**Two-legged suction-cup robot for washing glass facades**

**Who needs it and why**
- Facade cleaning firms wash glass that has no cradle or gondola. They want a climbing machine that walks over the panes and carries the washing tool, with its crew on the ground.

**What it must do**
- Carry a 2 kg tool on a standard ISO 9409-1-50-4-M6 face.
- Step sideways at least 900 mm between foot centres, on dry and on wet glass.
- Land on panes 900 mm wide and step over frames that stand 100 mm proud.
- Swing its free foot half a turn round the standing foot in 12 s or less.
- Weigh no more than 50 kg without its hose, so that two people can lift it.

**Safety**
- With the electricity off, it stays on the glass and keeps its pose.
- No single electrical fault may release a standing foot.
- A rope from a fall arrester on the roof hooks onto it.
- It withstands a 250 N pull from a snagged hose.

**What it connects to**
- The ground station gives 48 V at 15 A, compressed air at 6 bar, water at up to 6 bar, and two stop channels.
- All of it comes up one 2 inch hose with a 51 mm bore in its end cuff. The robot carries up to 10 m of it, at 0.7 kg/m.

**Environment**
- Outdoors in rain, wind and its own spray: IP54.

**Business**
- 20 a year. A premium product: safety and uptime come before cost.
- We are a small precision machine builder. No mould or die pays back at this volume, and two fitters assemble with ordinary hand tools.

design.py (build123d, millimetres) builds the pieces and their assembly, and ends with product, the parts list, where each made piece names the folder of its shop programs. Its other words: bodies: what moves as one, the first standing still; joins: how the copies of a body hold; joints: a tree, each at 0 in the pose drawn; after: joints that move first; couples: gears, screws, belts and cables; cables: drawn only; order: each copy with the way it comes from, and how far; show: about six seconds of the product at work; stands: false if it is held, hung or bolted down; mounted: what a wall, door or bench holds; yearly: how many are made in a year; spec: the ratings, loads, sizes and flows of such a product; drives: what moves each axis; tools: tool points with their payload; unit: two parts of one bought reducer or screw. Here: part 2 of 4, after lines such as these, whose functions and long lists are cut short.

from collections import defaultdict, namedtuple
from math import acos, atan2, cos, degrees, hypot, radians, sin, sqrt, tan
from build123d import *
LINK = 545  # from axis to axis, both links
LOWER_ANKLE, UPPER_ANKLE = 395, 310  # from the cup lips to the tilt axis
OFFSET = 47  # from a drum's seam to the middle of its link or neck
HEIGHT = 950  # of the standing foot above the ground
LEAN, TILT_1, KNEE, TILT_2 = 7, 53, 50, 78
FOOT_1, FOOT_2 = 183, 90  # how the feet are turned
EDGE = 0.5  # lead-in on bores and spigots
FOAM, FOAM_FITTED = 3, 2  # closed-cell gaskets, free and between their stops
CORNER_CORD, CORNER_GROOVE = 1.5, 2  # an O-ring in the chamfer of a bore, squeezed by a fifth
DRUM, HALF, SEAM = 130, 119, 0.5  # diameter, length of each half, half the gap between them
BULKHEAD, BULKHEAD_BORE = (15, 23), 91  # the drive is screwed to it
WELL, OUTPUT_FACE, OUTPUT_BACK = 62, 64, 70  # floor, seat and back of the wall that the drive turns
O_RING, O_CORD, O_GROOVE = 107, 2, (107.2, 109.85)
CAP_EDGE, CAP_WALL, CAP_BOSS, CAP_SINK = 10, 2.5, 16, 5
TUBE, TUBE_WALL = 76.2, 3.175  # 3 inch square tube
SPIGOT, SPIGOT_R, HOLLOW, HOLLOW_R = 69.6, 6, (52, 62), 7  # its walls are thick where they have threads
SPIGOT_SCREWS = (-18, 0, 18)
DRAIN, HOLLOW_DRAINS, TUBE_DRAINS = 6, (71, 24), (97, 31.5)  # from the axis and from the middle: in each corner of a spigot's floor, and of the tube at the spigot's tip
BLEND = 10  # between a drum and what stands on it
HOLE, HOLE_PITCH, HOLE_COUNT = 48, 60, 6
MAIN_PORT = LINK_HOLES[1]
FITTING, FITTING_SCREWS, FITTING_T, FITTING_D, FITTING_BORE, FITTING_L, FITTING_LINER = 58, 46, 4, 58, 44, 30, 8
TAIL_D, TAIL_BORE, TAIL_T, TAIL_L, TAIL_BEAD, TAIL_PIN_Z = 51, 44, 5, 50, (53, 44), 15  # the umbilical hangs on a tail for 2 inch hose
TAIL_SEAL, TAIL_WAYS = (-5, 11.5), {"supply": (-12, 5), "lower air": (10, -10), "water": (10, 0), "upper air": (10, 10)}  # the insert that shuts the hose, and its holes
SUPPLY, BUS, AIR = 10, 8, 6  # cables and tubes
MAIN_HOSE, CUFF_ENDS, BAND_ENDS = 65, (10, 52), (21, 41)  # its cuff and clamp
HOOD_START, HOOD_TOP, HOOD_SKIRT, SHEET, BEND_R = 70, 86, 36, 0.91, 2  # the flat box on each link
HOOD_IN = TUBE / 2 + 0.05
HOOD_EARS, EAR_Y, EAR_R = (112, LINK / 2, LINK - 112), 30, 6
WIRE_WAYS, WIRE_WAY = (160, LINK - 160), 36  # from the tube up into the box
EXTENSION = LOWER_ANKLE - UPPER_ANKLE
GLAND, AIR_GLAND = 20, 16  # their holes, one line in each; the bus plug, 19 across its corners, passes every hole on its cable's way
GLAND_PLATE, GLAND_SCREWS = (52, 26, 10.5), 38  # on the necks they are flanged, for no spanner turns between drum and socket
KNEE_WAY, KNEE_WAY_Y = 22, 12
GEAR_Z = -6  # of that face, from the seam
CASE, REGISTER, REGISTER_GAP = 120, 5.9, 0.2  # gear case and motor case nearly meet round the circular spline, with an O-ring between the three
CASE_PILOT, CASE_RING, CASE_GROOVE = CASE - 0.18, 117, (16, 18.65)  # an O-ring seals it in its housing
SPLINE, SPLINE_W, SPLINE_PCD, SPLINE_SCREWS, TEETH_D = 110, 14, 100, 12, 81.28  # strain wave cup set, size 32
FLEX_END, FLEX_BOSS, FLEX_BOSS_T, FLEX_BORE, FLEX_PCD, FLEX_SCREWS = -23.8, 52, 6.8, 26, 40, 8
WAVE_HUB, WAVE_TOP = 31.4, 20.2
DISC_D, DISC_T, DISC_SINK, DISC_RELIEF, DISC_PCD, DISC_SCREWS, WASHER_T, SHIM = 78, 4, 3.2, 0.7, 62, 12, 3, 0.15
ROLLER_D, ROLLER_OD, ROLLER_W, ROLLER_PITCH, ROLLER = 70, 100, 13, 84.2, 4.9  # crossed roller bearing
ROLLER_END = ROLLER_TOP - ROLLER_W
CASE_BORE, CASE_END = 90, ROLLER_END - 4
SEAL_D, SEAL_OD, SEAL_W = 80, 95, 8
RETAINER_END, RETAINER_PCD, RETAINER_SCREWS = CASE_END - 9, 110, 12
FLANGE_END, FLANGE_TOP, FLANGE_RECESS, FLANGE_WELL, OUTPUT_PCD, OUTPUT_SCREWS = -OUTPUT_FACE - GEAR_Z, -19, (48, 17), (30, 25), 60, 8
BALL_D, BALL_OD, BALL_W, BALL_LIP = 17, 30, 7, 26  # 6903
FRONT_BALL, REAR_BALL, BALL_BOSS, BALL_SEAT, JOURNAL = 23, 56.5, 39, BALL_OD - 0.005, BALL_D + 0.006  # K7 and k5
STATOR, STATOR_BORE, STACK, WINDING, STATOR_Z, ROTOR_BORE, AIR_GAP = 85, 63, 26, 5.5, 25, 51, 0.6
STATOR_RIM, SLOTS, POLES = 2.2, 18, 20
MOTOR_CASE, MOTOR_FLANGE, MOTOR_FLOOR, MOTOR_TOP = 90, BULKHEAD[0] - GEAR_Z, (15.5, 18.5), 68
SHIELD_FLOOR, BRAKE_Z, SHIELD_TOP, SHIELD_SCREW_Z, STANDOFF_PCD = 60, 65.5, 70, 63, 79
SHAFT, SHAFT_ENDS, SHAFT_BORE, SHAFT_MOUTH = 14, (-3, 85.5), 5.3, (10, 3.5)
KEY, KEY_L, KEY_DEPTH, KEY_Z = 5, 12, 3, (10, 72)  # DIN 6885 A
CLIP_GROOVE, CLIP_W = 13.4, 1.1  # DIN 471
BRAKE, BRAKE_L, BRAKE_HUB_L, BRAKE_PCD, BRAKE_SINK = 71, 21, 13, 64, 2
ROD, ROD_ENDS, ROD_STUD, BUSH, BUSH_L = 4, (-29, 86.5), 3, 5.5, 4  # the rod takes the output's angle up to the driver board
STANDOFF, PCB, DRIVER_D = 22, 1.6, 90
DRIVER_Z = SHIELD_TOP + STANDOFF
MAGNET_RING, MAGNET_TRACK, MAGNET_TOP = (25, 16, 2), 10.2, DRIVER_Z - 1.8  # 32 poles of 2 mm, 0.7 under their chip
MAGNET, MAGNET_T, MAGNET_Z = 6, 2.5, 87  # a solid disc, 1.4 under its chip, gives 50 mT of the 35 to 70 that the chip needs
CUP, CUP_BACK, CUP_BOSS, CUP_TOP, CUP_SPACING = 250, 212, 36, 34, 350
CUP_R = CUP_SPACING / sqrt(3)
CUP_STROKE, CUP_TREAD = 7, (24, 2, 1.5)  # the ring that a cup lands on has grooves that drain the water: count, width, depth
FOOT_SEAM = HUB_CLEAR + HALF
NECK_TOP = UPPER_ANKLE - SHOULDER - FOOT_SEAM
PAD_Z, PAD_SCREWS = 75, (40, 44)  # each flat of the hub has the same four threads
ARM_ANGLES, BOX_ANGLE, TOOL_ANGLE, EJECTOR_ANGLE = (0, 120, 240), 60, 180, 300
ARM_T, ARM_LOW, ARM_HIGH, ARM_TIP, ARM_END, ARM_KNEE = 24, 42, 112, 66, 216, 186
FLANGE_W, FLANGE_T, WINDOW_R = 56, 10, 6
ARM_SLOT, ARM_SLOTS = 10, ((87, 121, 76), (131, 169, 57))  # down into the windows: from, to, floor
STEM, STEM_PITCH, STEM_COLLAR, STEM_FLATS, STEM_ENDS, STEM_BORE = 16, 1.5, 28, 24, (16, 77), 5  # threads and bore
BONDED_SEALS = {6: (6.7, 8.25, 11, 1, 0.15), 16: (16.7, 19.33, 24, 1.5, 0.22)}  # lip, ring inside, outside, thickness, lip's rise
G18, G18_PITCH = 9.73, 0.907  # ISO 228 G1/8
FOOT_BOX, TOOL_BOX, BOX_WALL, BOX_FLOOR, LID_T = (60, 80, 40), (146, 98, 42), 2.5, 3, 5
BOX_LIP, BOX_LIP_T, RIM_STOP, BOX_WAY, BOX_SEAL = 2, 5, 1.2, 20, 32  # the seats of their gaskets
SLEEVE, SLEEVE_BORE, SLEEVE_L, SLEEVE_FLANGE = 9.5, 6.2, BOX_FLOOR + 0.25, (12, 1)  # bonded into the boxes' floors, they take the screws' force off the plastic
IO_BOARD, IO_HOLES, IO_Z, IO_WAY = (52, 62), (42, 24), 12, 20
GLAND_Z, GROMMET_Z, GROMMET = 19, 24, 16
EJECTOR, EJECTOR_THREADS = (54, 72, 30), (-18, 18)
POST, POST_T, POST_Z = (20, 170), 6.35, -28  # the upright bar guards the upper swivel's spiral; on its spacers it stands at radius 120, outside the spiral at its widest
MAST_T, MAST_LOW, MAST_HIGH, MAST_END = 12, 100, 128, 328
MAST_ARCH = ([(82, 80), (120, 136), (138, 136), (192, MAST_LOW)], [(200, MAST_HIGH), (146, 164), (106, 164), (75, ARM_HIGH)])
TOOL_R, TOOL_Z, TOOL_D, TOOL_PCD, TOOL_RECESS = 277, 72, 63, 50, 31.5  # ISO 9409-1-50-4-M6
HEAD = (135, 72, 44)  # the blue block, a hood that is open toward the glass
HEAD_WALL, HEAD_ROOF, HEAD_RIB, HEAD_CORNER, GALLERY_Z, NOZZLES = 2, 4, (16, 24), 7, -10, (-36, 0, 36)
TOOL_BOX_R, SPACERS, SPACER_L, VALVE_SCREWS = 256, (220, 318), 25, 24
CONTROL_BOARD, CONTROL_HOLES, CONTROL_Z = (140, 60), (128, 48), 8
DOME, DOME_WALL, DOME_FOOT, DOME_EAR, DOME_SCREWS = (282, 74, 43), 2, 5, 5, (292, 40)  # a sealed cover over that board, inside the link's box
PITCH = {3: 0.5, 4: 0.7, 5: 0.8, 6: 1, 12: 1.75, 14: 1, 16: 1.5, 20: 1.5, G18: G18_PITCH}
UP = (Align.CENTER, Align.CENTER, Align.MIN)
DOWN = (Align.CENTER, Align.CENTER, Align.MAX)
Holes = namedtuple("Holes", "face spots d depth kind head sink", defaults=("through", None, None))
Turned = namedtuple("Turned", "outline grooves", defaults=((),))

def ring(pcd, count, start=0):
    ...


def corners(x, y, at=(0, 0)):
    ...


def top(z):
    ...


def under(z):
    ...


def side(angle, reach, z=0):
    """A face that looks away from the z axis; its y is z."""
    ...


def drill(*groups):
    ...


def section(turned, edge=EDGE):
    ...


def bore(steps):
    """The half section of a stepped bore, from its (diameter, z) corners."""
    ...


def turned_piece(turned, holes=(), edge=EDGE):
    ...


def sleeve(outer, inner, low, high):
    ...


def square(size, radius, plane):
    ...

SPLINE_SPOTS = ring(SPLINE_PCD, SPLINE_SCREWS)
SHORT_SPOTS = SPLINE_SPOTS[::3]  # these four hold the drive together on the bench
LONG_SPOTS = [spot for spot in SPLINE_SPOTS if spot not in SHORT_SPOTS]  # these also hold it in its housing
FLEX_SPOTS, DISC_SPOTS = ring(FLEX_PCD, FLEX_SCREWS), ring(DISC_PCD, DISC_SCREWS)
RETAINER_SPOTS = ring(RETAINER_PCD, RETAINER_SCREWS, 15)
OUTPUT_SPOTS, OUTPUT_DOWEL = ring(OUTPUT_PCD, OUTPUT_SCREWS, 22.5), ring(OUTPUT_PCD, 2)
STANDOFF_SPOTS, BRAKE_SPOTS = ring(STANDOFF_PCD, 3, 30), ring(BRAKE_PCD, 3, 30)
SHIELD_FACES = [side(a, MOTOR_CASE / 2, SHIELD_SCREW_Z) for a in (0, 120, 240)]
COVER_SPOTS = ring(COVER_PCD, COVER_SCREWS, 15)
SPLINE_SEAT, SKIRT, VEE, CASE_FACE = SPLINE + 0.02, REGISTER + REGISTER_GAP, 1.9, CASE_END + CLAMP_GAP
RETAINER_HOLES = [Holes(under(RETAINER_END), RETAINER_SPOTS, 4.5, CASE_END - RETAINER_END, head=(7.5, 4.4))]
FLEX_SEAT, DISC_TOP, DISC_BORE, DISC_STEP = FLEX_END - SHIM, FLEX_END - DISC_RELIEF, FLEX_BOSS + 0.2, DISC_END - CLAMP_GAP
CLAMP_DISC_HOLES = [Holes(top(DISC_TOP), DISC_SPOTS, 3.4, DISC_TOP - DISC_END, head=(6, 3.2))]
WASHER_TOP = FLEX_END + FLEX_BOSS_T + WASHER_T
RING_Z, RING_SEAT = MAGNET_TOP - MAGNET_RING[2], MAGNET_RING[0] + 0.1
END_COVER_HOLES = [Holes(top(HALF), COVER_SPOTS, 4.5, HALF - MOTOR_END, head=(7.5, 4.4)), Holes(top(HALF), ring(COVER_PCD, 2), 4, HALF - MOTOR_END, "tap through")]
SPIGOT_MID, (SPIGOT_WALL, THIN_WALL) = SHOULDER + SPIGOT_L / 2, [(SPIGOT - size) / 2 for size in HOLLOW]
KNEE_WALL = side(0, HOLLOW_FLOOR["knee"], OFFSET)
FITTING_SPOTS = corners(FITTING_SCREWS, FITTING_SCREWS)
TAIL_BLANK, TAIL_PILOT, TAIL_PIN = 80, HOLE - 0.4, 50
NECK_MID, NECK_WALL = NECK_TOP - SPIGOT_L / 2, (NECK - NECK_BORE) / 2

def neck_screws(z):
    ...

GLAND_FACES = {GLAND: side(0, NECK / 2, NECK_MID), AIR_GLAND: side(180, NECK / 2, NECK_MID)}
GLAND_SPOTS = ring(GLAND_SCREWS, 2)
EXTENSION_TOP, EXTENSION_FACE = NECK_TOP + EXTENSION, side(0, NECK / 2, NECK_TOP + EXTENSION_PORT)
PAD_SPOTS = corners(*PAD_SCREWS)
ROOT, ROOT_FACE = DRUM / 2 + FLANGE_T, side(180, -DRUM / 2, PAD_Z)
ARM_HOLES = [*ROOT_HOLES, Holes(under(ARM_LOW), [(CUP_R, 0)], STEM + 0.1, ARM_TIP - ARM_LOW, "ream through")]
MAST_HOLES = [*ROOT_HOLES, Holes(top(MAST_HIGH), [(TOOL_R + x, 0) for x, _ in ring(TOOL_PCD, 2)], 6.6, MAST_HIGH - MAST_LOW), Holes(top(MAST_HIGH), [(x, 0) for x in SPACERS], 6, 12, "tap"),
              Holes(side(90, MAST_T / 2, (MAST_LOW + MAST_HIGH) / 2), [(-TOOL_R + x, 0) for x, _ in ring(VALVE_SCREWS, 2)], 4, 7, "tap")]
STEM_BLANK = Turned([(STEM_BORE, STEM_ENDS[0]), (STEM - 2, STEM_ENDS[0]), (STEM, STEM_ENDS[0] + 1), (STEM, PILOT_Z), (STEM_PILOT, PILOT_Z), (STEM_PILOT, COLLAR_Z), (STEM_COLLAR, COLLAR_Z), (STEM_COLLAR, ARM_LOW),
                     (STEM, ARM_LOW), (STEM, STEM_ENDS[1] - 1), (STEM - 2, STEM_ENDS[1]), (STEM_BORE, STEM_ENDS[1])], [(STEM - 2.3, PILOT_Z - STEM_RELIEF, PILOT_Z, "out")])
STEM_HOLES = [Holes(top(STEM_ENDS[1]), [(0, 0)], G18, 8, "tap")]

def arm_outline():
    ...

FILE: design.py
def mast_outline():
    with BuildSketch() as web:
        Polygon((DRUM / 2, ARM_LOW), (ROOT, ARM_LOW), (ROOT, MAST_ARCH[0][0][1] - 10), *MAST_ARCH[0], (MAST_END, MAST_LOW), (MAST_END, MAST_HIGH), *MAST_ARCH[1], (DRUM / 2, ARM_HIGH), align=None)
        fillet([v for v in web.vertices() if 100 < v.X < MAST_END or (abs(v.X - ROOT) < 0.01 and v.Y > ARM_LOW + 1)], BLEND)
    return web.sketch


def arm_slot(start, end, floor):
    with BuildSketch(top(floor)) as slot:
        with Locations(((start + end) / 2, 0)):
            SlotOverall(end - start, ARM_SLOT)
    return slot.sketch


def foot_arm(outline, thickness, holes, slots=()):
    with BuildPart() as arm:
        extrude(Plane.XZ * outline, thickness / 2, both=True)
        with Locations((DRUM / 2, 0, ARM_LOW)):
            Box(FLANGE_T, FLANGE_W, ARM_HIGH - ARM_LOW, align=(Align.MIN, Align.CENTER, Align.MIN))
        for slot in slots:
            extrude(arm_slot(*slot), ARM_HIGH - ARM_LOW, mode=Mode.SUBTRACT)
        drill(*holes)
    return arm.part


def make_foot_arm():
    return foot_arm(arm_outline(), ARM_T, ARM_HOLES, ARM_SLOTS)


def make_tool_arm():
    return foot_arm(mast_outline(), MAST_T, MAST_HOLES)


def make_cup_stem():
    with BuildPart() as stem:
        revolve(section(STEM_BLANK), Axis.Z)
        Box(2 * STEM_COLLAR, STEM_FLATS, STEM_ENDS[1], align=UP, mode=Mode.INTERSECT)  # spanner flats
        drill(*STEM_HOLES)
    return stem.part


TOOL_SPOTS, TOOL_DOWEL = ring(TOOL_PCD, 4, 45), ring(TOOL_PCD, 1, 90)
TOOL_FLANGE = sleeve(TOOL_D, TOOL_RECESS, TOOL_Z, MAST_LOW)
TOOL_FLANGE_HOLES = [Holes(top(MAST_LOW), ring(TOOL_PCD, 2), 6, 14, "tap"), Holes(under(TOOL_Z), TOOL_SPOTS, 6, 14, "tap"), Holes(under(TOOL_Z), TOOL_DOWEL, 6, 7, "ream")]
HEAD_R, HEAD_SPIGOT, HEAD_PILOT, HEAD_END = 3, TOOL_RECESS - 0.1, 4, side(0, HEAD[0] / 2, GALLERY_Z)
HEAD_HOLES = [Holes(under(-HEAD_ROOF), TOOL_SPOTS, 6.6, HEAD_ROOF), Holes(HEAD_END, [(0, 0)], 8.8, 108, "blind"), Holes(HEAD_END, [(0, 0)], G18, 8, "tap"),
              Holes(under(-HEAD_RIB[1]), [(x, 0) for x in NOZZLES], G18, 10, "tap"), Holes(under(-HEAD_ROOF), TOOL_DOWEL, 5.98, HEAD_ROOF, "ream through")]


def head_pockets():
    """The hood's mouth, and the deeper pocket on each side of the rib that carries the water."""
    long, wide = HEAD[0] - 2 * HEAD_WALL, HEAD[1] - 2 * HEAD_WALL
    with BuildSketch() as hood:
        RectangleRounded(long, wide, HEAD_CORNER)
    with BuildSketch() as sides:
        with Locations(*[(0, sign * (wide + HEAD_RIB[0]) / 4) for sign in (1, -1)]):
            RectangleRounded(long, (wide - HEAD_RIB[0]) / 2, HEAD_CORNER)
    return hood.sketch, sides.sketch


def make_tool_flange():
    return turned_piece(TOOL_FLANGE, TOOL_FLANGE_HOLES)


def make_spray_head():
    with BuildPart() as head:
        with BuildSketch():
            RectangleRounded(*HEAD[:2], HEAD_R)
        extrude(amount=-HEAD[2])
        for pocket, floor in zip(head_pockets(), (HEAD_RIB[1], HEAD_ROOF)):
            extrude(Pos(0, 0, -HEAD[2]) * pocket, HEAD[2] - floor, mode=Mode.SUBTRACT)
        Cylinder(HEAD_SPIGOT / 2, HEAD_PILOT, align=UP)
        chamfer(head.edges().group_by(Axis.Z)[-1], EDGE)
        drill(*HEAD_HOLES)
    return head.part


POST_TIES = [(0, POST[1] - y) for y in (12, 32)]
POST_SPOTS = [(0, y - POST_Z) for y in EJECTOR_THREADS]


def make_cable_post():
    with BuildPart() as post:
        with BuildSketch():
            RectangleRounded(*POST, 3, align=(Align.CENTER, Align.MIN))
        extrude(amount=POST_T)
        drill(Holes(top(POST_T), POST_SPOTS, 5.5, POST_T), Holes(top(POST_T), POST_TIES, 8, POST_T))
    return post.part


def lid_spots(size):
    return corners(size[0] - 9, size[1] - 9) + [(0, sign * (size[1] - 9) / 2) for sign in (1, -1) if size[0] > 100]


def wall(size, angle, z):
    return side(angle, size[angle % 180 > 0] / 2, z)


def box_outline(size, out=0):
    with BuildSketch() as outline:
        RectangleRounded(size[0] + 2 * out, size[1] + 2 * out, 4 + out)
    return outline.sketch


def box_room(size, inset=0):
    """The inside, less the posts for the lid's screws."""
    with BuildSketch() as room:
        RectangleRounded(size[0] - 2 * (BOX_WALL + inset), size[1] - 2 * (BOX_WALL + inset), 1)
        with Locations(*lid_spots(size)):
            RectangleRounded(7.6 + 2 * inset, 7.6 + 2 * inset, 1.5, mode=Mode.SUBTRACT)
    return room.sketch


def board_box(size, holes, way=False):
    with BuildPart() as box:
        extrude(box_outline(size), size[2])
        extrude(Pos(0, 0, size[2] - BOX_LIP_T) * box_outline(size, BOX_LIP), BOX_LIP_T)
        extrude(Pos(0, 0, BOX_FLOOR) * box_room(size), size[2], mode=Mode.SUBTRACT)
        with Locations(*corners(*IO_HOLES)):
            Cylinder(3.4, IO_Z, align=UP)
        if way:  # into the hub, with a recess for its gasket
            Cylinder(BOX_SEAL / 2 + 2, BOX_FLOOR + 1.5, align=UP)
            drill(Holes(under(0), [(0, 0)], BOX_WAY, BOX_FLOOR + 1.5, head=(BOX_SEAL + 0.6, FOAM_FITTED)))
        drill(Holes(top(size[2]), lid_spots(size), 2.3, 10), Holes(top(IO_Z), corners(*IO_HOLES), 2.3, IO_Z - 2), *holes)
    return box.part


def box_lid(size):
    with BuildPart() as lid:
        extrude(box_outline(size, BOX_LIP), LID_T)
        chamfer(lid.edges().group_by(Axis.Z)[-1], 1)
        extrude(box_outline(size, BOX_LIP - RIM_STOP), FOAM_FITTED, mode=Mode.SUBTRACT)  # the rim round the gasket is its stop
        extrude(Pos(0, 0, -3) * (box_room(size, 0.4) - box_room(size, 2.2)), 3 + FOAM_FITTED)  # the lip that locates and stiffens it
        drill(Holes(top(LID_T), lid_spots(size), 3.3, LID_T))
    return lid.part


def lid_gasket(size):
    with BuildPart() as gasket:
        extrude(box_outline(size, BOX_LIP - RIM_STOP - 0.2) - box_room(size), FOAM)
        drill(Holes(top(FOAM), lid_spots(size), 3, FOAM))
    return gasket.part


SPACER_SPOTS = [(x - TOOL_BOX_R, 0) for x in SPACERS]
SLEEVE_TOP, SLEEVE_HOLE = SLEEVE_L + SLEEVE_FLANGE[1], SLEEVE + 0.3
BOX_SLEEVE = Turned([(SLEEVE_BORE, 0), (SLEEVE, 0), (SLEEVE, SLEEVE_L), (SLEEVE_FLANGE[0], SLEEVE_L), (SLEEVE_FLANGE[0], SLEEVE_TOP), (SLEEVE_BORE, SLEEVE_TOP)])


def make_box_sleeve():
    return turned_piece(BOX_SLEEVE, edge=0.2)


def make_foot_box():
    return board_box(FOOT_BOX, [Holes(top(BOX_FLOOR), PAD_SPOTS, SLEEVE_HOLE, BOX_FLOOR), Holes(wall(FOOT_BOX, 90, GLAND_Z), [(0, 0)], GLAND + 0.3, BOX_WALL),
                                *[Holes(wall(FOOT_BOX, a, GROMMET_Z), [(0, 0)], GROMMET, BOX_WALL) for a in (0, 180)]], way=True)


def make_foot_box_seal():
    return turned_piece(sleeve(BOX_SEAL, BOX_WAY + 1, 0, FOAM), edge=0)


def make_foot_lid_gasket():
    return lid_gasket(FOOT_BOX)


def make_tool_lid_gasket():
    return lid_gasket(TOOL_BOX)


def make_foot_box_lid():
    return box_lid(FOOT_BOX)


def make_tool_box():
    return board_box(TOOL_BOX, [Holes(top(BOX_FLOOR), SPACER_SPOTS, SLEEVE_HOLE, BOX_FLOOR), *[Holes(wall(TOOL_BOX, a, GROMMET_Z), [(0, 0)], GROMMET, BOX_WALL) for a in (0, 180)]])


def make_tool_box_lid():
    return box_lid(TOOL_BOX)


def make_valve_board():
    with BuildPart() as board:
        Box(*IO_BOARD, PCB, align=UP)
        drill(Holes(top(PCB), corners(*IO_HOLES), 3.2, PCB), Holes(top(PCB), [(0, 0)], IO_WAY, PCB))
    return board.part


# ---------------------------------------------------------------- bought pieces
SOCKET_KEY = {3: 2.5, 4: 3, 5: 4, 6: 5}
SCREW_HEADS = {"ISO4762": {3: (5.5, 3), 4: (7, 4), 5: (8.5, 5), 6: (10, 6)}, "ISO7380": {3: (5.7, 1.65), 4: (7.6, 2.2), 6: (10.5, 3.3)}, "ISO10642": {3: (6.72, 1.86), 5: (11.2, 3.1), 6: (13.44, 3.72)}, "TAPPING": {2.9: (5.6, 2.2)}}


def make_screw(standard, d, length):
    wide, high = SCREW_HEADS[standard][d]
    head = {"ISO4762": [(d, 0), (wide, 0), (wide, 0.9 * high), (0.9 * wide, high)], "ISO10642": [(d, -high), (wide, 0)]}.get(
        standard, [(d, 0), (wide, 0), (wide, 0.15 * high), (0.9 * wide, 0.45 * high), (0.7 * wide, 0.8 * high), (0.48 * wide, high)])
    key = SOCKET_KEY.get(d if standard == "ISO4762" else d - 1, 2)
    with BuildPart() as screw:
        revolve(bore([(0.78 * d, -length), (d, 0.11 * d - length), *head]), Axis.Z)
        with BuildSketch(top(head[-1][1])):
            RegularPolygon(key / 2, 6, major_radius=False)
        extrude(amount=-0.55 * high, mode=Mode.SUBTRACT)
    return screw.part


def make_dowel(length):
    return turned_piece(sleeve(6, 0, 0, length))


def make_nut(d, flats, high):
    with BuildPart() as nut:
        with BuildSketch():
            RegularPolygon(flats / 2, 6, major_radius=False)
            Circle(d / 2, mode=Mode.SUBTRACT)
        extrude(amount=high)
        revolve(bore([(flats, 0), (1.16 * flats, 0.18 * high), (1.16 * flats, 0.82 * high), (flats, high)]), Axis.Z, mode=Mode.INTERSECT)
    return nut.part


def keyway(low, high):
    with Locations((0, 0, low)):
        Box(KEY, SHAFT / 2 + 2.3, high - low, align=(Align.CENTER, Align.MIN, Align.MIN), mode=Mode.SUBTRACT)


def make_circular_spline():
    return turned_piece(sleeve(SPLINE, 1.002 * TEETH_D, 0, SPLINE_W), [Holes(top(SPLINE_W), SPLINE_SPOTS, 5.5, SPLINE_W)], edge=1)


def make_flexspline():
    d, boss = 0.993 * TEETH_D, FLEX_END + FLEX_BOSS_T
    cup = Turned([(FLEX_BORE, FLEX_END), (FLEX_BOSS, FLEX_END), (FLEX_BOSS, FLEX_END + 0.5), (d - 8, FLEX_END + 0.5), (d - 1, FLEX_END + 4), (d - 1, -1), (d, 0), (d, SPLINE_W), (d - 3, SPLINE_W),
                  (d - 3, FLEX_END + 4.5), (d - 9, FLEX_END + 1.5), (FLEX_BOSS, FLEX_END + 1.5), (FLEX_BOSS, boss), (FLEX_BORE, boss)])
    return turned_piece(cup, [Holes(top(boss), FLEX_SPOTS, 5.5, FLEX_BOSS_T)])


def make_wave_generator():
    d, race, face = 0.95 * TEETH_D, 0.82 * TEETH_D, SPLINE_W - 0.3
    with BuildPart() as plug:
        revolve(section(Turned([(SHAFT, 0), (d, 0), (d, face), (race + 4.5, face), (race + 4.5, 7), (race - 4.5, 7), (race - 4.5, face), (WAVE_HUB, face), (WAVE_HUB, WAVE_TOP), (SHAFT, WAVE_TOP)])), Axis.Z)
        keyway(0, WAVE_TOP)
    return plug.part


def make_ball_inner_ring():
    return turned_piece(sleeve(21.2, BALL_D, 0, BALL_W), edge=0.3)


def make_ball_outer_ring():
    return turned_piece(Turned([(21.4, 0.3), (25.8, 0.3), (25.8, 0), (BALL_OD, 0), (BALL_OD, BALL_W), (25.8, BALL_W), (25.8, BALL_W - 0.3), (21.4, BALL_W - 0.3)]), edge=0.3)


def make_brake_body():
    body = Turned([(25, 0), (BRAKE, 0), (BRAKE, BRAKE_L), (25, BRAKE_L)], [(57, 3, 7, "in")])
    return turned_piece(body, [Holes(top(BRAKE_L), BRAKE_SPOTS, 3.4, BRAKE_L, head=(6, BRAKE_SINK))])


def make_brake_disc():
    with BuildPart() as disc:
        revolve(section(Turned([(SHAFT, 0), (23, 0), (23, 3.1), (55, 3.1), (55, 6.9), (23, 6.9), (23, BRAKE_HUB_L), (SHAFT, BRAKE_HUB_L)])), Axis.Z)
        keyway(0, BRAKE_L)
    return disc.part


def make_circlip():
    with BuildPart() as clip:
        with BuildSketch():
            with Locations((0, 0.4)):
                Circle(CLIP_GROOVE / 2 + 1.7)
            with Locations((0, -7)):
                RectangleRounded(10, 5.4, 1)
            Circle(CLIP_GROOVE / 2, mode=Mode.SUBTRACT)
            Rectangle(3.3, SHAFT, align=(Align.CENTER, Align.MAX), mode=Mode.SUBTRACT)
            with Locations((-3.3, -7.9), (3.3, -7.9)):
                Circle(0.85, mode=Mode.SUBTRACT)
        extrude(amount=1)
    return clip.part


def make_motor_magnet():
    return turned_piece(sleeve(*MAGNET_RING[:2], RING_Z, MAGNET_TOP), edge=0.3)


def make_output_magnet():
    return turned_piece(sleeve(MAGNET, 0, MAGNET_Z, MAGNET_Z + MAGNET_T), edge=0.2)


def make_o_ring(inner, cord=O_CORD):
    with BuildPart() as seal:
        Torus((inner + cord) / 2, cord / 2)
    return seal.part


def make_neck_seal():
    """An O-ring as it lies round the square spigot, under the neck's mouth at z = 0."""
    out = 0.3 * CORNER_GROOVE
    with BuildPart() as seal:
        with BuildSketch(Plane.XZ):
            with Locations((SPIGOT / 2 + out, -out)):
                Circle(CORNER_CORD / 2)
        sweep(path=square(SPIGOT + 2 * out, SPIGOT_R + out, top(-out)).wire())
    return seal.part


def make_friction_shim():
    return turned_piece(sleeve(FLEX_BOSS, FLEX_BORE + 1.5, 0, SHIM), [Holes(top(SHIM), FLEX_SPOTS, 5.5, SHIM)], edge=0)


def make_bonded_ring(d):
    _, inside, outside, thick, _ = BONDED_SEALS[d]
    return turned_piece(sleeve(outside, inside, 0, thick), edge=0)


def make_bonded_lip(d):
    lip, inside, _, thick, rise = BONDED_SEALS[d]
    near, far = lip + (inside - lip) / 4, (lip + inside) / 2
    return turned_piece(Turned([(lip, 0.3 * thick), (near, -rise), (far, -rise), (inside - 0.02, 0), (inside - 0.02, thick), (far, thick + rise), (near, thick + rise), (lip, 0.7 * thick)]), edge=0)


def make_nozzle():
    with BuildPart() as nozzle:
        with BuildSketch():
            RegularPolygon(13 / 2, 6, major_radius=False)
        extrude(amount=6)
        revolve(bore([(G18 - 1, -8), (G18, -7.5), (G18, 9), (G18 - 2, 10)]), Axis.Z)
        drill(Holes(under(-8), [(0, 0)], 1, 18, head=(5, 16)))
        with Locations((0, 0, 10)):  # the slit that spreads the fan
            Box(G18, 1, 1, align=DOWN, mode=Mode.SUBTRACT)
    return nozzle.part


def make_cup_back():
    return turned_piece(Turned([(6, 14), (CUP_BACK, 14), (CUP_BACK, 18), (CUP_BACK - 8, 19.5), (CUP_BOSS + 30, 22), (CUP_BOSS, 22), (CUP_BOSS, CUP_TOP), (STEM, CUP_TOP), (STEM, 15.5), (6, 15.5)]))


def make_cup_lip():
    count, width, depth = CUP_TREAD
    outline = [(CUP, 0), (CUP, 2), (CUP - 16, 7), (CUP - 24, 15), (CUP_BACK, 15), (CUP_BACK, 14), (CUP_BACK - 20, 14), (CUP_BACK - 18, CUP_STROKE), (CUP_BACK + 8, CUP_STROKE), (CUP - 8, 0)]
    with BuildPart() as lip:
        revolve(section(Turned(outline), 0), Axis.Z)
        with BuildSketch(top(CUP_STROKE)):
            with PolarLocations(CUP_BACK / 2 - 5, count):
                Rectangle(14, width)
        extrude(amount=depth, mode=Mode.SUBTRACT)
    return lip.part


ELBOW_Z, ELBOW_REACH = 14, 21


def make_elbow():
    with BuildPart() as elbow:
        with BuildSketch():
            RegularPolygon(13 / 2, 6, major_radius=False)
        extrude(amount=5)
        revolve(bore([(G18 - 1, -6), (G18, -5.5), (G18, 0), (12.6, 0), (12.6, ELBOW_Z + 5), (10, ELBOW_Z + 6.5)]), Axis.Z)
        with Locations(side(0, 0, ELBOW_Z)):
            Cylinder(6, ELBOW_REACH - 2.5, align=UP)
            Cylinder(5, ELBOW_REACH, align=UP)
        drill(Holes(under(-6), [(0, 0)], 4.2, ELBOW_Z + 8.5), Holes(side(0, ELBOW_REACH, ELBOW_Z), [(0, 0)], 4, ELBOW_REACH, head=(6.2, 17)))
    return elbow.part


EYE_SHANK = 18


def make_eye_bolt():  # its ring turns on its screw into the rope's pull; drawn as one piece
    with BuildPart() as eye:
        revolve(bore([(10, -EYE_SHANK), (12, 1 - EYE_SHANK), (12, 0), (30, 0), (30, 4.5), (7, 10)]), Axis.Z)
        with Locations(Location((0, 0, 26), (90, 0, 0))):
            Torus(21, 6)
    return eye.part


def make_hose_fitting():  # its gasket and the split insert that grips and seals each line are not drawn
    with BuildPart() as fitting:
        with BuildSketch():
            RectangleRounded(FITTING, FITTING, 5)
        extrude(amount=FITTING_T)
        revolve(bore([(HOLE - 1.4, -FITTING_LINER), (HOLE - 0.4, EDGE - FITTING_LINER), (HOLE - 0.4, FITTING_T), (FITTING_D, FITTING_T), (FITTING_D, FITTING_L - 1), (FITTING_D - 2, FITTING_L)]), Axis.Z)
        drill(Holes(top(FITTING_L), [(0, 0)], FITTING_BORE, FITTING_L + FITTING_LINER, head=(FITTING_D - 3, FITTING_L - 8)), Holes(top(FITTING_T), FITTING_SPOTS, 3.4, FITTING_T))
    return fitting.part


def make_tail_seal():  # it is slit to each hole, and closes round the lines as it is pushed in; drawn whole
    (low, high), d = TAIL_SEAL, TAIL_BORE + 3
    body = Turned([(0, low), (d, low), (d, high - 4), (TAIL_BORE - 1, high), (0, high)])
    return turned_piece(body, [Holes(top(high), [spot], SUPPLY if line == "supply" else AIR, high - low) for line, spot in TAIL_WAYS.items()])


def make_hose_cuff():
    return turned_piece(sleeve(MAIN_HOSE, TAIL_D, *CUFF_ENDS))


def make_hose_clamp():  # drawn tight, 0.3 into the cuff; its bolt and trunnions are one piece with the band
    with BuildPart() as clamp:
        revolve(section(sleeve(MAIN_HOSE + 1, MAIN_HOSE - 0.6, *BAND_ENDS), 0), Axis.Z)
        with Locations(*[(MAIN_HOSE / 2 + 3, y, BAND_ENDS[0]) for y in (-11, 11)]):
            Cylinder(4.8, BAND_ENDS[1] - BAND_ENDS[0], align=UP)
        with Locations(Location((MAIN_HOSE / 2 + 4, 4, sum(BAND_ENDS) / 2), (90, 0, 0))):
            Cylinder(3, 40)
    return clamp.part


def make_gland(d, flats, thread):  # the seam of a split gland is not drawn
    with BuildPart() as gland:
        with BuildSketch():
            RegularPolygon(flats / 2, 6, major_radius=False, rotation=30)
        extrude(amount=4)
        with BuildSketch(top(8)):
            RegularPolygon(flats / 2, 6, major_radius=False, rotation=30)
        extrude(amount=8)
        revolve(bore([(d - 1, -thread), (d, 0.5 - thread), (d, 16), (flats - 1, 16), (flats - 2, 19), (d - 2, 22)]), Axis.Z)
        drill(Holes(top(22), [(0, 0)], d - 5, 22 + thread))
    return gland.part


def make_flange_gland(d, line):  # its seam, gasket and the brass sleeves round its screws are not drawn
    high, collar = GLAND_PLATE[2], NECK_WALL + THIN_WALL
    with BuildPart() as gland:
        with BuildSketch():
            RectangleRounded(*GLAND_PLATE[:2], 6)
        extrude(amount=high)
        chamfer(gland.edges().group_by(Axis.Z)[-1], 1)
        revolve(bore([(d - 1.4, -collar), (d - 0.4, EDGE - collar), (d - 0.4, 0)]), Axis.Z)
        drill(Holes(top(high), [(0, 0)], line, high, sink=line + 3), Holes(top(0), [(0, 0)], d - 4, collar), Holes(top(high), GLAND_SPOTS, 4.5, high))
    return gland.part


def make_grommet():  # it is slit, goes round its cables and closes in its hole; drawn whole
    d, low = GROMMET, -BOX_WALL - 1.5
    return turned_piece(Turned([(0, 1.5), (d + 3, 1.5), (d + 3, low), (d - 3, low), (d - 3, 0.5), (0, 0.5)], [(d, -BOX_WALL, 0, "out")]))


def make_tube_grommet():  # likewise; its membrane stands up on the tube's wet side, so no water lies on it
    d, low = WIRE_WAY, -TUBE_WALL - 1.5
    return turned_piece(Turned([(d - 6, 1.5), (d + 3, 1.5), (d + 3, low), (d - 1, low), (d - 3, low - 5), (0, low - 5), (0, low - 3), (d - 6, low - 3)], [(d, -TUBE_WALL, 0, "out")]))


def make_knee_grommet():  # a split bung that two fingers push in through the link's last hole; it grips the cable 12 above the drained floor; drawn whole
    d, grip = KNEE_WAY, BUS - 0.4
    return turned_piece(Turned([(grip, 12), (grip + 4, 12), (d - 2, 2.5), (d + 5, 2.5), (d + 5, 0), (d + 2, 0), (d + 2, -4), (d - 1, -7), (d - 6, -7), (grip, 2)]))


EJECTOR_PORTS = {"air": (90, 0, 15), 0: (0, 10, 18), 240: (180, -10, 18), 120: (180, 10, 18), "plug": (0, -10, 18)}  # wall, across, height


def make_ejector_block():
    with BuildPart() as block:
        with BuildSketch():
            RectangleRounded(*EJECTOR[:2], 3)
        extrude(amount=EJECTOR[2])
        drill(Holes(top(EJECTOR[2]), PAD_SPOTS, 6.6, EJECTOR[2]), Holes(top(EJECTOR[2]), [(0, y) for y in EJECTOR_THREADS], 5, 12))
        for angle, x, z in EJECTOR_PORTS.values():
            with Locations(wall(EJECTOR, angle, z).location * Pos(x, 0)):
                Cylinder(5.5, 3, align=UP)
                Cylinder(3.1, 20, mode=Mode.SUBTRACT)
    return block.part


VALVE = (40, 26, 20)


def make_water_valve():
    with BuildPart() as valve:
        Box(*VALVE, align=UP)
        Cylinder(8, 44, align=UP)  # the coil
        drill(Holes(top(VALVE[2]), ring(VALVE_SCREWS, 2), 4.5, VALVE[2]), *[Holes(wall(VALVE, a, 10), [(7, 0)], d, 8) for a, d in ((0, 6.2), (180, 6.2))])
    return valve.part


PLUG_D, PLUG_L, PLUG_ROOM = 84, 130, 80


def make_ground_plug():
    with BuildPart() as plug:
        revolve(bore([(60, 0), (62, 1), (62, 14), (PLUG_D - 2, 14), (PLUG_D, 15), (PLUG_D, 40), (76, 42), (76, 100), (PLUG_D, 102), (PLUG_D, PLUG_L - 2), (PLUG_D - 4, PLUG_L)]), Axis.Z)
        drill(Holes(top(PLUG_L), [(0, 0)], 66, PLUG_ROOM), Holes(under(0), [(0, 0)], 54, 12), Holes(under(12), ring(36, 6), 6, 20))
        drill(*[Holes(side(a, PLUG_D / 2, PLUG_L - PLUG_ROOM + 4), [(0, 0)], DRAIN, 11) for a in range(45, 360, 90)])  # its contacts are potted, and these drain the hose
    return plug.part


def make_spacer():
    return turned_piece(sleeve(14, 6.4, 0, SPACER_L))


# ---------------------------------------------------------------- catalogue units


def make_roller_outer_ring():
    p, h, c = ROLLER_PITCH / 2, ROLLER * 0.707, ROLLER_W / 2
    with BuildPart() as ring:
        with BuildSketch(Plane.XZ):
            with BuildLine():  # the V is the rollers' track
                Polyline((p + 0.25, 0), (ROLLER_OD / 2, 0), (ROLLER_OD / 2, ROLLER_W), (p + 0.25, ROLLER_W), (p + 0.25, c + h), (p + 0.25 + h, c), (p + 0.25, c - h), close=True)
            make_face()
        revolve(axis=Axis.Z)
        chamfer(ring.edges().filter_by(GeomType.CIRCLE).group_by(SortBy.RADIUS)[-1], ROLLER_W * 0.05)
        with BuildSketch(Plane.XZ):  # the seam between its halves
            with Locations((ROLLER_OD / 2, c)):
                Rectangle(0.8, ROLLER_W * 0.04)
        revolve(axis=Axis.Z, mode=Mode.SUBTRACT)
    return ring.part


def make_roller_inner_ring():
    p, h, c = ROLLER_PITCH / 2, ROLLER * 0.707, ROLLER_W / 2
    with BuildPart() as ring:
        with BuildSketch(Plane.XZ):
            with BuildLine():  # the row of crossed rollers is drawn as one ridge on this ring
                Polyline((ROLLER_D / 2, 0), (p - 0.25, 0), (p - 0.25, c - h), (p, c - h), (p + h, c), (p, c + h), (p - 0.25, c + h), (p - 0.25, ROLLER_W), (ROLLER_D / 2, ROLLER_W), close=True)
            make_face()
        revolve(axis=Axis.Z)
        chamfer(ring.edges().filter_by(GeomType.CIRCLE).group_by(SortBy.RADIUS)[0], ROLLER_W * 0.05)
    return ring.part


def make_shaft_seal():
    r, h, w = SEAL_D / 2, (SEAL_OD - SEAL_D) / 2, SEAL_W  # h is the room between shaft and housing
    ring = [(0.93, 0), (1, 0.1), (1, 0.9), (0.93, 1), (0.76, 1), (0.72, 0.95), (0.72, 0.28)]
    # the lip touches the shaft at 0.72 of the width: steep (45 deg) on the oil side, shallow (25 deg) on the air side
    lip = [(0.3, 0.28), (0.25, 0.42), (0.3, 0.56), (0.3, 0.76), (0.36, 0.8), (0.36, 0.88), (0.3, 0.95), (0.23, 0.95), (0, 0.72), (0.205, 0.28), (0.22, 0)]
    with BuildPart() as seal:
        with BuildSketch(Plane.XZ):
            with BuildLine():
                Polyline(*[(r + a * h, b * w) for a, b in ring], *[(r + a * w, b * w) for a, b in lip], close=True)
            make_face()
            with Locations((r + 0.34 * w, 0.66 * w)):
                Circle(0.07 * w)  # the garter spring, in its groove, a little to the air side of the edge
        revolve(axis=Axis.Z)
    return seal.part


def make_stator():
    with BuildPart() as stack:
        with Locations((0, 0, STACK / 2)):
            Cylinder(STATOR / 2, STACK)
            Cylinder(STATOR_BORE / 2, STACK, mode=Mode.SUBTRACT)
        with Locations((0, 0, STACK / 2)):
            with PolarLocations(STATOR_BORE / 2, SLOTS):
                Box(2.4, 1.2, STACK, mode=Mode.SUBTRACT)  # slot mouths between the teeth
    return stack.part


def make_windings():
    tall = WINDING
    outer, inner = STATOR / 2 - STATOR_RIM, STATOR_BORE / 2 + 1.3
    with BuildPart() as windings:
        for z in (-tall / 2, STACK + tall / 2):
            with Locations((0, 0, z)):
                Cylinder(outer, tall)
                Cylinder(inner, tall, mode=Mode.SUBTRACT)
        ends = windings.edges().filter_by(GeomType.CIRCLE).group_by(Axis.Z)
        chamfer(ends[0] + ends[-1], tall * 0.3)
        for z in (-tall, STACK + tall):
            with Locations((0, 0, z)):
                with PolarLocations((outer + inner) / 2, SLOTS):
                    Box(outer - inner + 2, 0.5 + STATOR / 150, tall * 1.5, mode=Mode.SUBTRACT)  # between the coils
    return windings.part

def make_rotor():
    outer = STATOR_BORE / 2 - AIR_GAP
    with BuildPart() as rotor:
        with Locations((0, 0, STACK / 2)):
            Cylinder(outer, STACK + 4)  # the magnets stand 2 mm out at each end
            Cylinder(ROTOR_BORE / 2, STACK + 4, mode=Mode.SUBTRACT)
            with PolarLocations(outer, POLES):
                Box((outer - ROTOR_BORE / 2) * 1.1, 0.5, STACK + 4, mode=Mode.SUBTRACT)  # between the magnets
    return rotor.part


def make_key():
    with BuildPart() as key:
        with BuildSketch():
            SlotOverall(KEY_L, KEY)
        extrude(amount=KEY)
        chamfer(key.faces().sort_by(Axis.Z)[0].edges() + key.faces().sort_by(Axis.Z)[-1].edges(), 0.3)
    return key.part


def make_rod_bush():
    lead = EDGE * tan(radians(20))
    with BuildPart() as bush:
        Cylinder(BUSH / 2, BUSH_L, align=(Align.CENTER, Align.CENTER, Align.MIN))
        chamfer(bush.edges().filter_by(GeomType.CIRCLE), EDGE, lead, reference=bush.faces().filter_by(GeomType.CYLINDER)[0])
        Cylinder(ROD / 2, 3 * BUSH_L, mode=Mode.SUBTRACT)
        chamfer(bush.edges().filter_by(GeomType.CIRCLE).filter_by(lambda e: abs(e.radius - ROD / 2) < 0.01), 0.15)
        with Locations((0, -BUSH / 2, 0)):
            Box(0.1 + 0.008 * BUSH, BUSH, 3 * BUSH_L, mode=Mode.SUBTRACT)  # the joint
    return bush.part


STANDOFF_M, STANDOFF_STUD, STANDOFF_FLATS = 3, 6, 5.5


def make_standoff(length):
    pitch = PITCH[STANDOFF_M]
    with BuildPart() as standoff:
        Cylinder(0.59 * STANDOFF_FLATS, length, align=UP)
        chamfer(standoff.edges().filter_by(GeomType.CIRCLE), 0.08 * STANDOFF_FLATS)  # turned ends, which cut the hexagon's corners
        with BuildSketch():
            RegularPolygon(STANDOFF_FLATS / 2, 6, major_radius=False, rotation=30)
        extrude(amount=length, mode=Mode.INTERSECT)
        drill(Holes(top(length), [(0, 0)], STANDOFF_M, STANDOFF_STUD))  # female thread, at its major diameter
        Cylinder(STANDOFF_M / 2 - 0.65 * pitch, 1.5 * pitch, align=DOWN)  # undercut
        with Locations((0, 0, -1.5 * pitch)):
            Cylinder(STANDOFF_M / 2, STANDOFF_STUD - 1.5 * pitch, align=DOWN)  # stud
        chamfer(standoff.edges().group_by(Axis.Z)[0], 0.6 * pitch)
    return standoff.part


# ---------------------------------------------------------------- where everything goes, in the order of assembly
PLACES, BODIES, JOINS, ORDER = defaultdict(list), defaultdict(list), [], []
FLIP = Rot(180, 0, 0)


def at(frame, *point):
    return [round(v, 3) for v in (frame * Pos(*point)).position]


def way(frame, *direction):
    return [round(b - a, 6) for a, b in zip(frame.position, (frame * Pos(*direction)).position)]


def copy(piece, body, place):
    PLACES[piece].append(place)
    BODIES[body].append(f"{piece}-{len(PLACES[piece])}")
    return BODIES[body][-1]


def step(steps, copies, frame, direction, travel):
    steps.append({"put": copies, "from": way(frame, *direction), "travel": travel})


def put(steps, piece, body, place, travel, direction=(0, 0, 1)):
    """One piece, which comes along a direction of its own; a negative travel turns that round."""
    name = copy(piece, body, place)
    step(steps, [name], place, [v if travel > 0 else -v for v in direction], abs(travel))
    return name


def screws(steps, piece, body, face, spots, travel=45):
    names = [copy(piece, body, face * Pos(*spot)) for spot in spots]
    step(steps, names, face, (0, 0, 1), travel)
    return names


def bonded_seal(steps, d, body, place, travel):
    step(steps, [copy(f"Bonded seal M{d} {part}", body, place) for part in ("ring", "lip")], place, (0, 0, 1 if travel > 0 else -1), abs(travel))


def group(name):
    """What is built aside on the bench."""
    ORDER.append({"group": name, "steps": []})
    return ORDER[-1]["steps"]


def bolt_box(steps, piece, screw, body, place, spots, travel):
    """Each screw bears on a bonded seal, and that on a steel sleeve which goes through the floor."""
    name = f"{body} {piece.lower()}"
    bench = group(name)
    box = put(bench, piece, body, place, 60)
    JOINS.extend([each, box, "glue"] for each in screws(bench, "Box sleeve", body, place, spots, 50))
    step(steps, [f"@{name}"], place, (0, 0, 1), 20)
    for spot in spots:
        bonded_seal(steps, 6, body, place * Pos(*spot, SLEEVE_TOP), travel)
    screws(steps, screw, body, place * Pos(0, 0, SLEEVE_TOP + BONDED_SEALS[6][3]), spots, travel)


def drive(name, housing, fixed, output, turned):
    """One of the five drives. housing, output: the frames of its two halves; fixed, turned: their bodies."""
    h, o, rotor = housing * Pos(0, 0, GEAR_Z), output * FLIP * Pos(0, 0, GEAR_Z), f"{name} rotor"

    steps = group(f"{name} shaft")
    shaft = put(steps, "Rotor shaft", rotor, h, 100)
    hub = put(steps, "Rotor hub", rotor, h, 70)
    magnets = put(steps, "Motor rotor", rotor, h * Pos(0, 0, STATOR_Z), 70)
    JOINS.extend([[hub, shaft, "press"], [magnets, hub, "glue"], [put(steps, "Rod bush", rotor, h * Pos(0, 0, SHAFT_ENDS[1] - SHAFT_MOUTH[1] - BUSH_L), 12), shaft, "press"]])

    steps = group(f"{name} encoder ring")
    nut = put(steps, "Ring nut", rotor, h, 20)
    JOINS.append([put(steps, "Motor encoder magnet", rotor, h, 10), nut, "glue"])

    steps = group(f"{name} encoder disc")
    holder = put(steps, "Magnet holder", turned, o, 20)
    JOINS.append([put(steps, "Output encoder magnet", turned, o, 10), holder, "glue"])

    steps = group(f"{name} motor")
    case = put(steps, "Motor case", fixed, h, 100)
    put(steps, "Case O-ring", fixed, h * Pos(0, 0, sum(CASE_GROOVE) / 2), -12)
    front = [copy("Ball bearing outer ring", fixed, h * Pos(0, 0, FRONT_BALL)), copy("Ball bearing inner ring", rotor, h * Pos(0, 0, FRONT_BALL))]
    step(steps, front, h, (0, 0, 1), 50)
    stator = copy("Motor stator", fixed, h * Pos(0, 0, STATOR_Z))
    step(steps, [stator, copy("Motor windings", fixed, h * Pos(0, 0, STATOR_Z))], h, (0, 0, 1), 50)
    step(steps, [f"@{name} shaft"], h, (0, 0, 1), 75)
    rear = [copy("Ball bearing outer ring", fixed, h * Pos(0, 0, REAR_BALL)), copy("Ball bearing inner ring", rotor, h * Pos(0, 0, REAR_BALL))]
    step(steps, rear, h, (0, 0, 1), 40)
    shield = put(steps, "Bearing shield", fixed, h, 40)
    for face in SHIELD_FACES:
        put(steps, "Shield screw", fixed, h * face.location, 15)
    for z, away in zip(KEY_Z, (-30, 30)):
        key = copy("Key", rotor, h * side(90, SHAFT / 2 - KEY_DEPTH, z).location * Rot(0, 0, 90))
        steps.append({"put": [key], "path": [way(h, 0, 5, 0), way(h, 0, 0, away)]})
        JOINS.append([key, shaft, "press"])
    wave = put(steps, "Wave generator", rotor, h, -30)
    JOINS.append([put(steps, "Circlip", rotor, h * Pos(0, 0, -1), -10), shaft, "snap"])
    step(steps, [copy("Brake body", fixed, h * Pos(0, 0, BRAKE_Z)), copy("Brake disc", rotor, h * Pos(0, 0, BRAKE_Z))], h, (0, 0, 1), 30)
    screws(steps, "Screw M3x25", fixed, h * Pos(0, 0, BRAKE_Z + BRAKE_L - BRAKE_SINK), BRAKE_SPOTS)
    step(steps, [f"@{name} encoder ring"], h, (0, 0, 1), 15)
    screws(steps, "Standoff M3x22", fixed, h * Pos(0, 0, SHIELD_TOP), STANDOFF_SPOTS)
    JOINS.extend([[stator, case, "glue"], [front[0], case, "press"], [rear[0], shield, "press"], [front[1], shaft, "press"], [rear[1], shaft, "press"]])

    steps = group(f"{name} drive")
    put(steps, "Gear case", fixed, h, 100)
    step(steps, [copy("Roller bearing outer ring", fixed, h * Pos(0, 0, ROLLER_END)), copy("Roller bearing inner ring", turned, o * Pos(0, 0, ROLLER_END))], h, (0, 0, -1), 20)
    put(steps, "Retainer O-ring", fixed, h * Pos(0, 0, CASE_END + 0.3 * CORNER_GROOVE), -10)
    retainer = put(steps, "Seal retainer", fixed, h, -10)
    screws(steps, "Screw M4x12", fixed, h * under(RETAINER_END + RETAINER_HOLES[0].head[1]).location, RETAINER_SPOTS)
    JOINS.append([put(steps, "Shaft seal", fixed, h * Pos(0, 0, RETAINER_END), -15), retainer, "press"])
    flange = put(steps, "Output flange", turned, o, -45)
    JOINS.extend([put(steps, "Dowel 6x16", turned, o * Pos(*spot, FLANGE_END - 6), -15), flange, "press"] for spot in OUTPUT_DOWEL)
    put(steps, "Clamp disc", turned, o, 40)
    screws(steps, "Screw M3x10", turned, o * Pos(0, 0, DISC_TOP - CLAMP_DISC_HOLES[0].head[1]), DISC_SPOTS)
    put(steps, "Friction shim", turned, o * Pos(0, 0, FLEX_SEAT), 40)
    flex = put(steps, "Flexspline", turned, o, 35)
    put(steps, "Spline washer", turned, o, 35)
    screws(steps, "Screw M5x20", turned, o * Pos(0, 0, WASHER_TOP), FLEX_SPOTS, 60)
    JOINS.append([put(steps, "Encoder rod", turned, o, 50), flange, "glue"])
    put(steps, "Circular spline", fixed, h, 110)
    put(steps, "Spline O-ring", fixed, h * Pos(0, 0, (REGISTER + SKIRT) / 2), 105)
    step(steps, [f"@{name} motor"], h, (0, 0, 1), 115)
    screws(steps, "Screw M5x30", fixed, h * Pos(0, 0, MOTOR_FLANGE), SHORT_SPOTS, 120)
    step(steps, [f"@{name} encoder disc"], o, (0, 0, 1), 15)
    put(steps, "Driver board", fixed, h * Pos(0, 0, DRIVER_Z), 10)
    screws(steps, "Screw M3x6", fixed, h * Pos(0, 0, DRIVER_Z + PCB), STANDOFF_SPOTS)
    return {"by": [stator, magnets], "gear": [wave, flex]}


def close_motor_side(steps, name, housing, body):
    screws(steps, "Screw M5x40", body, housing * Pos(0, 0, BULKHEAD[1]), LONG_SPOTS, 135)
    cover = group(f"{name} cover")
    put(cover, "End cover", body, housing, 20)
    put(cover, "Cover O-ring", body, housing * Pos(0, 0, sum(O_GROOVE) / 2), -10)
    step(steps, [f"@{name} cover"], housing, (0, 0, 1), 20)
    screws(steps, "Cover screw", body, housing * Pos(0, 0, HALF - END_COVER_HOLES[0].head[1]), COVER_SPOTS, 20)


def close_output_side(steps, output, body, cap=True):
    screws(steps, "Output screw", body, output * Pos(0, 0, OUTPUT_BACK), OUTPUT_SPOTS, 60)
    if cap:
        put(steps, "Drum cap", body, output, 25)
        put(steps, "Cap screw", body, output * Pos(0, 0, HALF - CAP_SINK), 60)


def pin_neck(steps, neck, body, z=NECK_MID):
    for holes in neck_screws(z):
        screws(steps, "Neck screw", body, neck * holes.face.location, holes.spots, 25)
    if z == NECK_MID:
        for piece, d in (("Neck gland", GLAND), ("Air gland", AIR_GLAND)):
            put(steps, piece, body, neck * GLAND_FACES[d].location, 40)
            screws(steps, "Screw M4x16", body, neck * GLAND_FACES[d].offset(GLAND_PLATE[2]).location, GLAND_SPOTS, 40)


def hose_fitting(steps, body, face):
    put(steps, "Hose fitting", body, face, 15)
    screws(steps, "Screw M3x8", body, face * Pos(0, 0, FITTING_T), FITTING_SPOTS, 40)


def hang_umbilical(steps, body, face):
    bench = group("hose tail")
    tail = put(bench, "Hose tail", body, face, 60)
    JOINS.append([put(bench, "Dowel 6x50", body, face * side(90, -TAIL_PIN / 2, TAIL_PIN_Z).location, 55), tail, "press"])
    JOINS.append([put(bench, "Tail seal", body, face, -25), tail, "press"])
    step(steps, ["@hose tail"], face, (0, 0, 1), 15)
    screws(steps, "Screw M4x10", body, face * Pos(0, 0, TAIL_T), FITTING_SPOTS, 60)
    cuff = put(steps, "Hose cuff", body, face, 50)
    JOINS.extend([[cuff, tail, "press"], [put(steps, "Hose clamp", body, face * Rot(0, 0, 90), 40), cuff, "clamp"]])


def dress_link(steps, link, body, ports):
    """Screws, control board, hose fittings and box of a link whose two drums are in."""
    for angle in (90, 270):
        face = link * side(angle, TUBE / 2).location
        screws(steps, "Button screw M6x12", body, face, [(-x * sin(radians(angle)), z) for x in (SPIGOT_MID, LINK - SPIGOT_MID) for z in SPIGOT_SCREWS], 20)
    back = link * side(270, TUBE / 2).location * Pos(LINK / 2, 0)
    screws(steps, "Tube grommet", body, back, [(x - LINK / 2, 0) for x in WIRE_WAYS], 15)
    screws(steps, "Standoff M3x8", body, back, corners(*CONTROL_HOLES))
    put(steps, "Control board", body, back * Pos(0, 0, CONTROL_Z), 20)
    screws(steps, "Screw M3x6", body, back * Pos(0, 0, CONTROL_Z + PCB), corners(*CONTROL_HOLES))
    put(steps, "Board cover gasket", body, back, 30)
    put(steps, "Board cover", body, back, 30)
    screws(steps, "Screw M3x8", body, back * Pos(0, 0, DOME_EAR), corners(*DOME_SCREWS))
    put(steps, "Link box", body, link * Pos(LINK / 2, -HOOD_TOP) * Rot(-90, 0, 0), -70)
    screws(steps, "Button screw M3x5", body, link * Pos(0, 0, HOOD_IN + SHEET), [(x, -EAR_Y) for x in HOOD_EARS], 15)
    screws(steps, "Button screw M3x5", body, link * under(-HOOD_IN - SHEET).location, [(x, EAR_Y) for x in HOOD_EARS], 15)
    for x in ports:
        hose_fitting(steps, body, link * under(-TUBE / 2).location * Pos(x, 0))


def pad(foot, angle):
    return foot * side(angle, DRUM / 2, PAD_Z).location


def fill_box(steps, body, place, size, name):
    for angle in (0, 180):
        put(steps, "Grommet", body, place * wall(size, angle, GROMMET_Z).location, 8)
    put(steps, "Valve board", body, place * Pos(0, 0, IO_Z), 45)
    screws(steps, "Board screw", body, place * Pos(0, 0, IO_Z + PCB), corners(*IO_HOLES))
    put(steps, f"{name} lid gasket", body, place * Pos(0, 0, size[2]), 10)
    put(steps, f"{name} box lid", body, place * Pos(0, 0, size[2]), 10)
    screws(steps, "Lid screw", body, place * Pos(0, 0, size[2] + LID_T), lid_spots(size), 15)


def bolt_arm(steps, piece, body, foot, angle, hub):
    JOINS.append([put(steps, "Dowel 6x12", body, pad(foot, angle) * Pos(0, 22, -6), 15), hub, "press"])
    put(steps, piece, body, foot * Rot(0, 0, angle), 20, (1, 0, 0))
    screws(steps, "Screw M6x20", body, pad(foot, angle) * Pos(0, 0, FLANGE_T), PAD_SPOTS, 30)


def build_foot(steps, name, foot, body, neck, ankle):
    """A foot with its swivel drive and the socket on that."""
    housing = foot * Pos(0, 0, FOOT_SEAM) * FLIP
    parts = drive(name, housing, body, neck, ankle)
    hub = put(steps, "Foot hub", body, housing, 200)
    step(steps, [f"@{name} drive"], housing, (0, 0, -1), 115)
    close_motor_side(steps, name, housing, body)
    put(steps, "Swivel socket", ankle, neck, 80)
    close_output_side(steps, neck, ankle, cap=False)
    put(steps, "Neck seal", ankle, neck * Pos(0, 0, NECK_TOP), 10)
    for angle in ARM_ANGLES:
        bolt_arm(steps, "Foot arm", body, foot, angle, hub)
    box = pad(foot, BOX_ANGLE)
    put(steps, "Foot box seal", body, box, 20)
    bolt_box(steps, "Foot box", "Button screw M6x16", body, box, PAD_SPOTS, 55)
    gland = box * wall(FOOT_BOX, 90, GLAND_Z).location
    put(steps, "Cable gland", body, gland, 15)
    steps.append({"put": [copy("Gland nut", body, gland * Pos(0, 0, -BOX_WALL - 4))], "path": [way(gland, 0, 0, -8), way(box, 0, 0, 35)]})
    fill_box(steps, body, box, FOOT_BOX, "Foot")
    put(steps, "Ejector block", body, pad(foot, EJECTOR_ANGLE), 20)
    screws(steps, "Screw M6x40", body, pad(foot, EJECTOR_ANGLE) * Pos(0, 0, EJECTOR[2]), PAD_SPOTS, 50)
    for angle in ARM_ANGLES:
        cup = foot * Rot(0, 0, angle) * Pos(CUP_R, 0)
        put(steps, "Cup stem", body, cup, -45)
        put(steps, "Stem nut", body, cup * Pos(0, 0, ARM_TIP), 20)
        put(steps, "Elbow", body, cup * Pos(0, 0, STEM_ENDS[1]) * Rot(0, 0, ELBOW_TURNS[angle]), 15)
        bonded_seal(steps, STEM, body, cup * Pos(0, 0, CUP_TOP), -25)
        plate, lip = copy("Cup back", body, cup), copy("Cup lip", body, cup)
        step(steps, [plate, lip], cup, (0, 0, -1), 25)
        JOINS.append([lip, plate, "glue"])  # it comes vulcanised onto its back
    return parts, hub


def build_tool(steps, foot, body, hub):
    mast = foot * Rot(0, 0, TOOL_ANGLE)
    bolt_arm(steps, "Tool arm", body, foot, TOOL_ANGLE, hub)
    put(steps, "Tool flange", body, mast * Pos(TOOL_R, 0), -20)
    screws(steps, "Screw M6x40", body, mast * Pos(TOOL_R, 0, MAST_HIGH), ring(TOOL_PCD, 2), 50)
    bench = group("spray head")
    head = put(bench, "Spray head", body, SPRAY, 50)
    JOINS.append([put(bench, "Dowel 6x12", body, SPRAY * under(HEAD_ROOF).location * Pos(*TOOL_DOWEL[0]), -15), head, "press"])  # the tool fits one way only
    step(steps, ["@spray head"], SPRAY, (0, 0, -1), 15)
    screws(steps, "Screw M6x16", body, SPRAY * under(-HEAD_ROOF).location, TOOL_SPOTS, 65)
    screws(steps, "Nozzle", body, SPRAY * under(-HEAD_RIB[1]).location, [(x, 0) for x in NOZZLES], 35)
    put(steps, "Elbow", body, SPRAY_ELBOW, 15)
    put(steps, "Water valve", body, WATER_VALVE, 20)
    screws(steps, "Screw M4x25", body, WATER_VALVE * Pos(0, 0, VALVE[2]), ring(VALVE_SCREWS, 2), 60)
    screws(steps, "Spacer", body, mast * Pos(0, 0, MAST_HIGH), [(x, 0) for x in SPACERS])
    bolt_box(steps, "Tool box", "Screw M6x40", body, PALE_BOX, SPACER_SPOTS, 90)
    fill_box(steps, body, PALE_BOX, TOOL_BOX, "Tool")
    screws(steps, "Spacer", body, CABLE_POST * Pos(0, 0, -SPACER_L), POST_SPOTS)
    put(steps, "Cable post", body, CABLE_POST, 15)
    screws(steps, "Screw M5x40", body, CABLE_POST * Pos(0, 0, POST_T), POST_SPOTS, 45)


ELBOW_TURNS = {0: 200, 120: 160, 240: 160}  # each elbow looks toward its ejector
# The frames of the chain: x along each link, z along the three parallel axes, z = 0 in the drums' seams.
LOWER_TILT = Pos(0, 0, HEIGHT) * Rot(90 + LEAN, 0, 0) * Pos(LOWER_ANKLE, 0, OFFSET)
SHIN = LOWER_TILT * Rot(0, 0, TILT_1)
THIGH = SHIN * Pos(LINK, 0) * Rot(0, 0, KNEE)
LOWER_DRUM, KNEE_DRUM, UPPER_DRUM = LOWER_TILT * Rot(0, 180, 0), SHIN * Pos(LINK, 0) * Rot(0, 0, 180), THIGH * Pos(LINK, 0) * Rot(0, 0, TILT_2)
KNEE_OUTPUT, UPPER_OUTPUT = THIGH * FLIP, THIGH * Pos(LINK, 0) * Rot(0, 180, 0)
LOWER_LINK, UPPER_LINK = SHIN * Pos(0, 0, OFFSET), THIGH * Pos(0, 0, -OFFSET)
LOWER_NECK, UPPER_NECK = (frame * Plane((high - FOOT_SEAM, 0, OFFSET), x_dir=(0, 0, 1), z_dir=(-1, 0, 0)).location for frame, high in ((LOWER_DRUM, LOWER_ANKLE), (UPPER_DRUM, UPPER_ANKLE)))
LOWER_FOOT = Pos(0, 0, HEIGHT) * Rot(FOOT_1, 0, 0) * Plane.YZ.location
UPPER_FOOT = UPPER_NECK * Pos(0, 0, -FOOT_SEAM) * Rot(0, 0, FOOT_2)
MAST = UPPER_FOOT * Rot(0, 0, TOOL_ANGLE)
SPRAY, PALE_BOX = MAST * Pos(TOOL_R, 0, TOOL_Z), MAST * Pos(TOOL_BOX_R, 0, MAST_HIGH + SPACER_L)
SPRAY_ELBOW = SPRAY * HEAD_END.location * Rot(0, 0, 90)
WATER_VALVE = MAST * Pos(TOOL_R, 0) * side(90, MAST_T / 2, (MAST_LOW + MAST_HIGH) / 2).location
KNEE_ENTRY = KNEE_DRUM * KNEE_WALL.location * Pos(-KNEE_WAY_Y, 0)
TAIL = LOWER_LINK * Pos(MAIN_PORT, 0, TUBE / 2)
CABLE_POST = pad(UPPER_FOOT, EJECTOR_ANGLE) * Pos(0, POST_Z, EJECTOR[2] + SPACER_L)
BODY_NAMES = ["lower foot", "lower ankle", "lower link", "upper link", "upper ankle", "upper foot"]
FOOT_A, ANKLE_A, LINK_A, LINK_B, ANKLE_B, FOOT_B = BODY_NAMES
DRIVES, MAIN, BENCH = {}, [], []

DRIVES["lower swivel"], _ = build_foot(MAIN, "lower swivel", LOWER_FOOT, FOOT_A, LOWER_NECK, ANKLE_A)
screws(MAIN, "Button screw M6x12", FOOT_A, pad(LOWER_FOOT, TOOL_ANGLE), PAD_SPOTS, 20)  # they close the spare pad
put(MAIN, "Neck extension", ANKLE_A, LOWER_NECK, 40)
pin_neck(MAIN, LOWER_NECK, ANKLE_A)
hose_fitting(MAIN, ANKLE_A, LOWER_NECK * EXTENSION_FACE.location)
put(MAIN, "Neck seal", ANKLE_A, LOWER_NECK * Pos(0, 0, EXTENSION_TOP), 10)
put(MAIN, "Lower ankle drum", ANKLE_A, LOWER_DRUM, -40, (1, 0, 0))
pin_neck(MAIN, LOWER_NECK, ANKLE_A, NECK_MID + EXTENSION)
DRIVES["lower tilt"] = drive("lower tilt", LOWER_DRUM, ANKLE_A, SHIN, LINK_A)
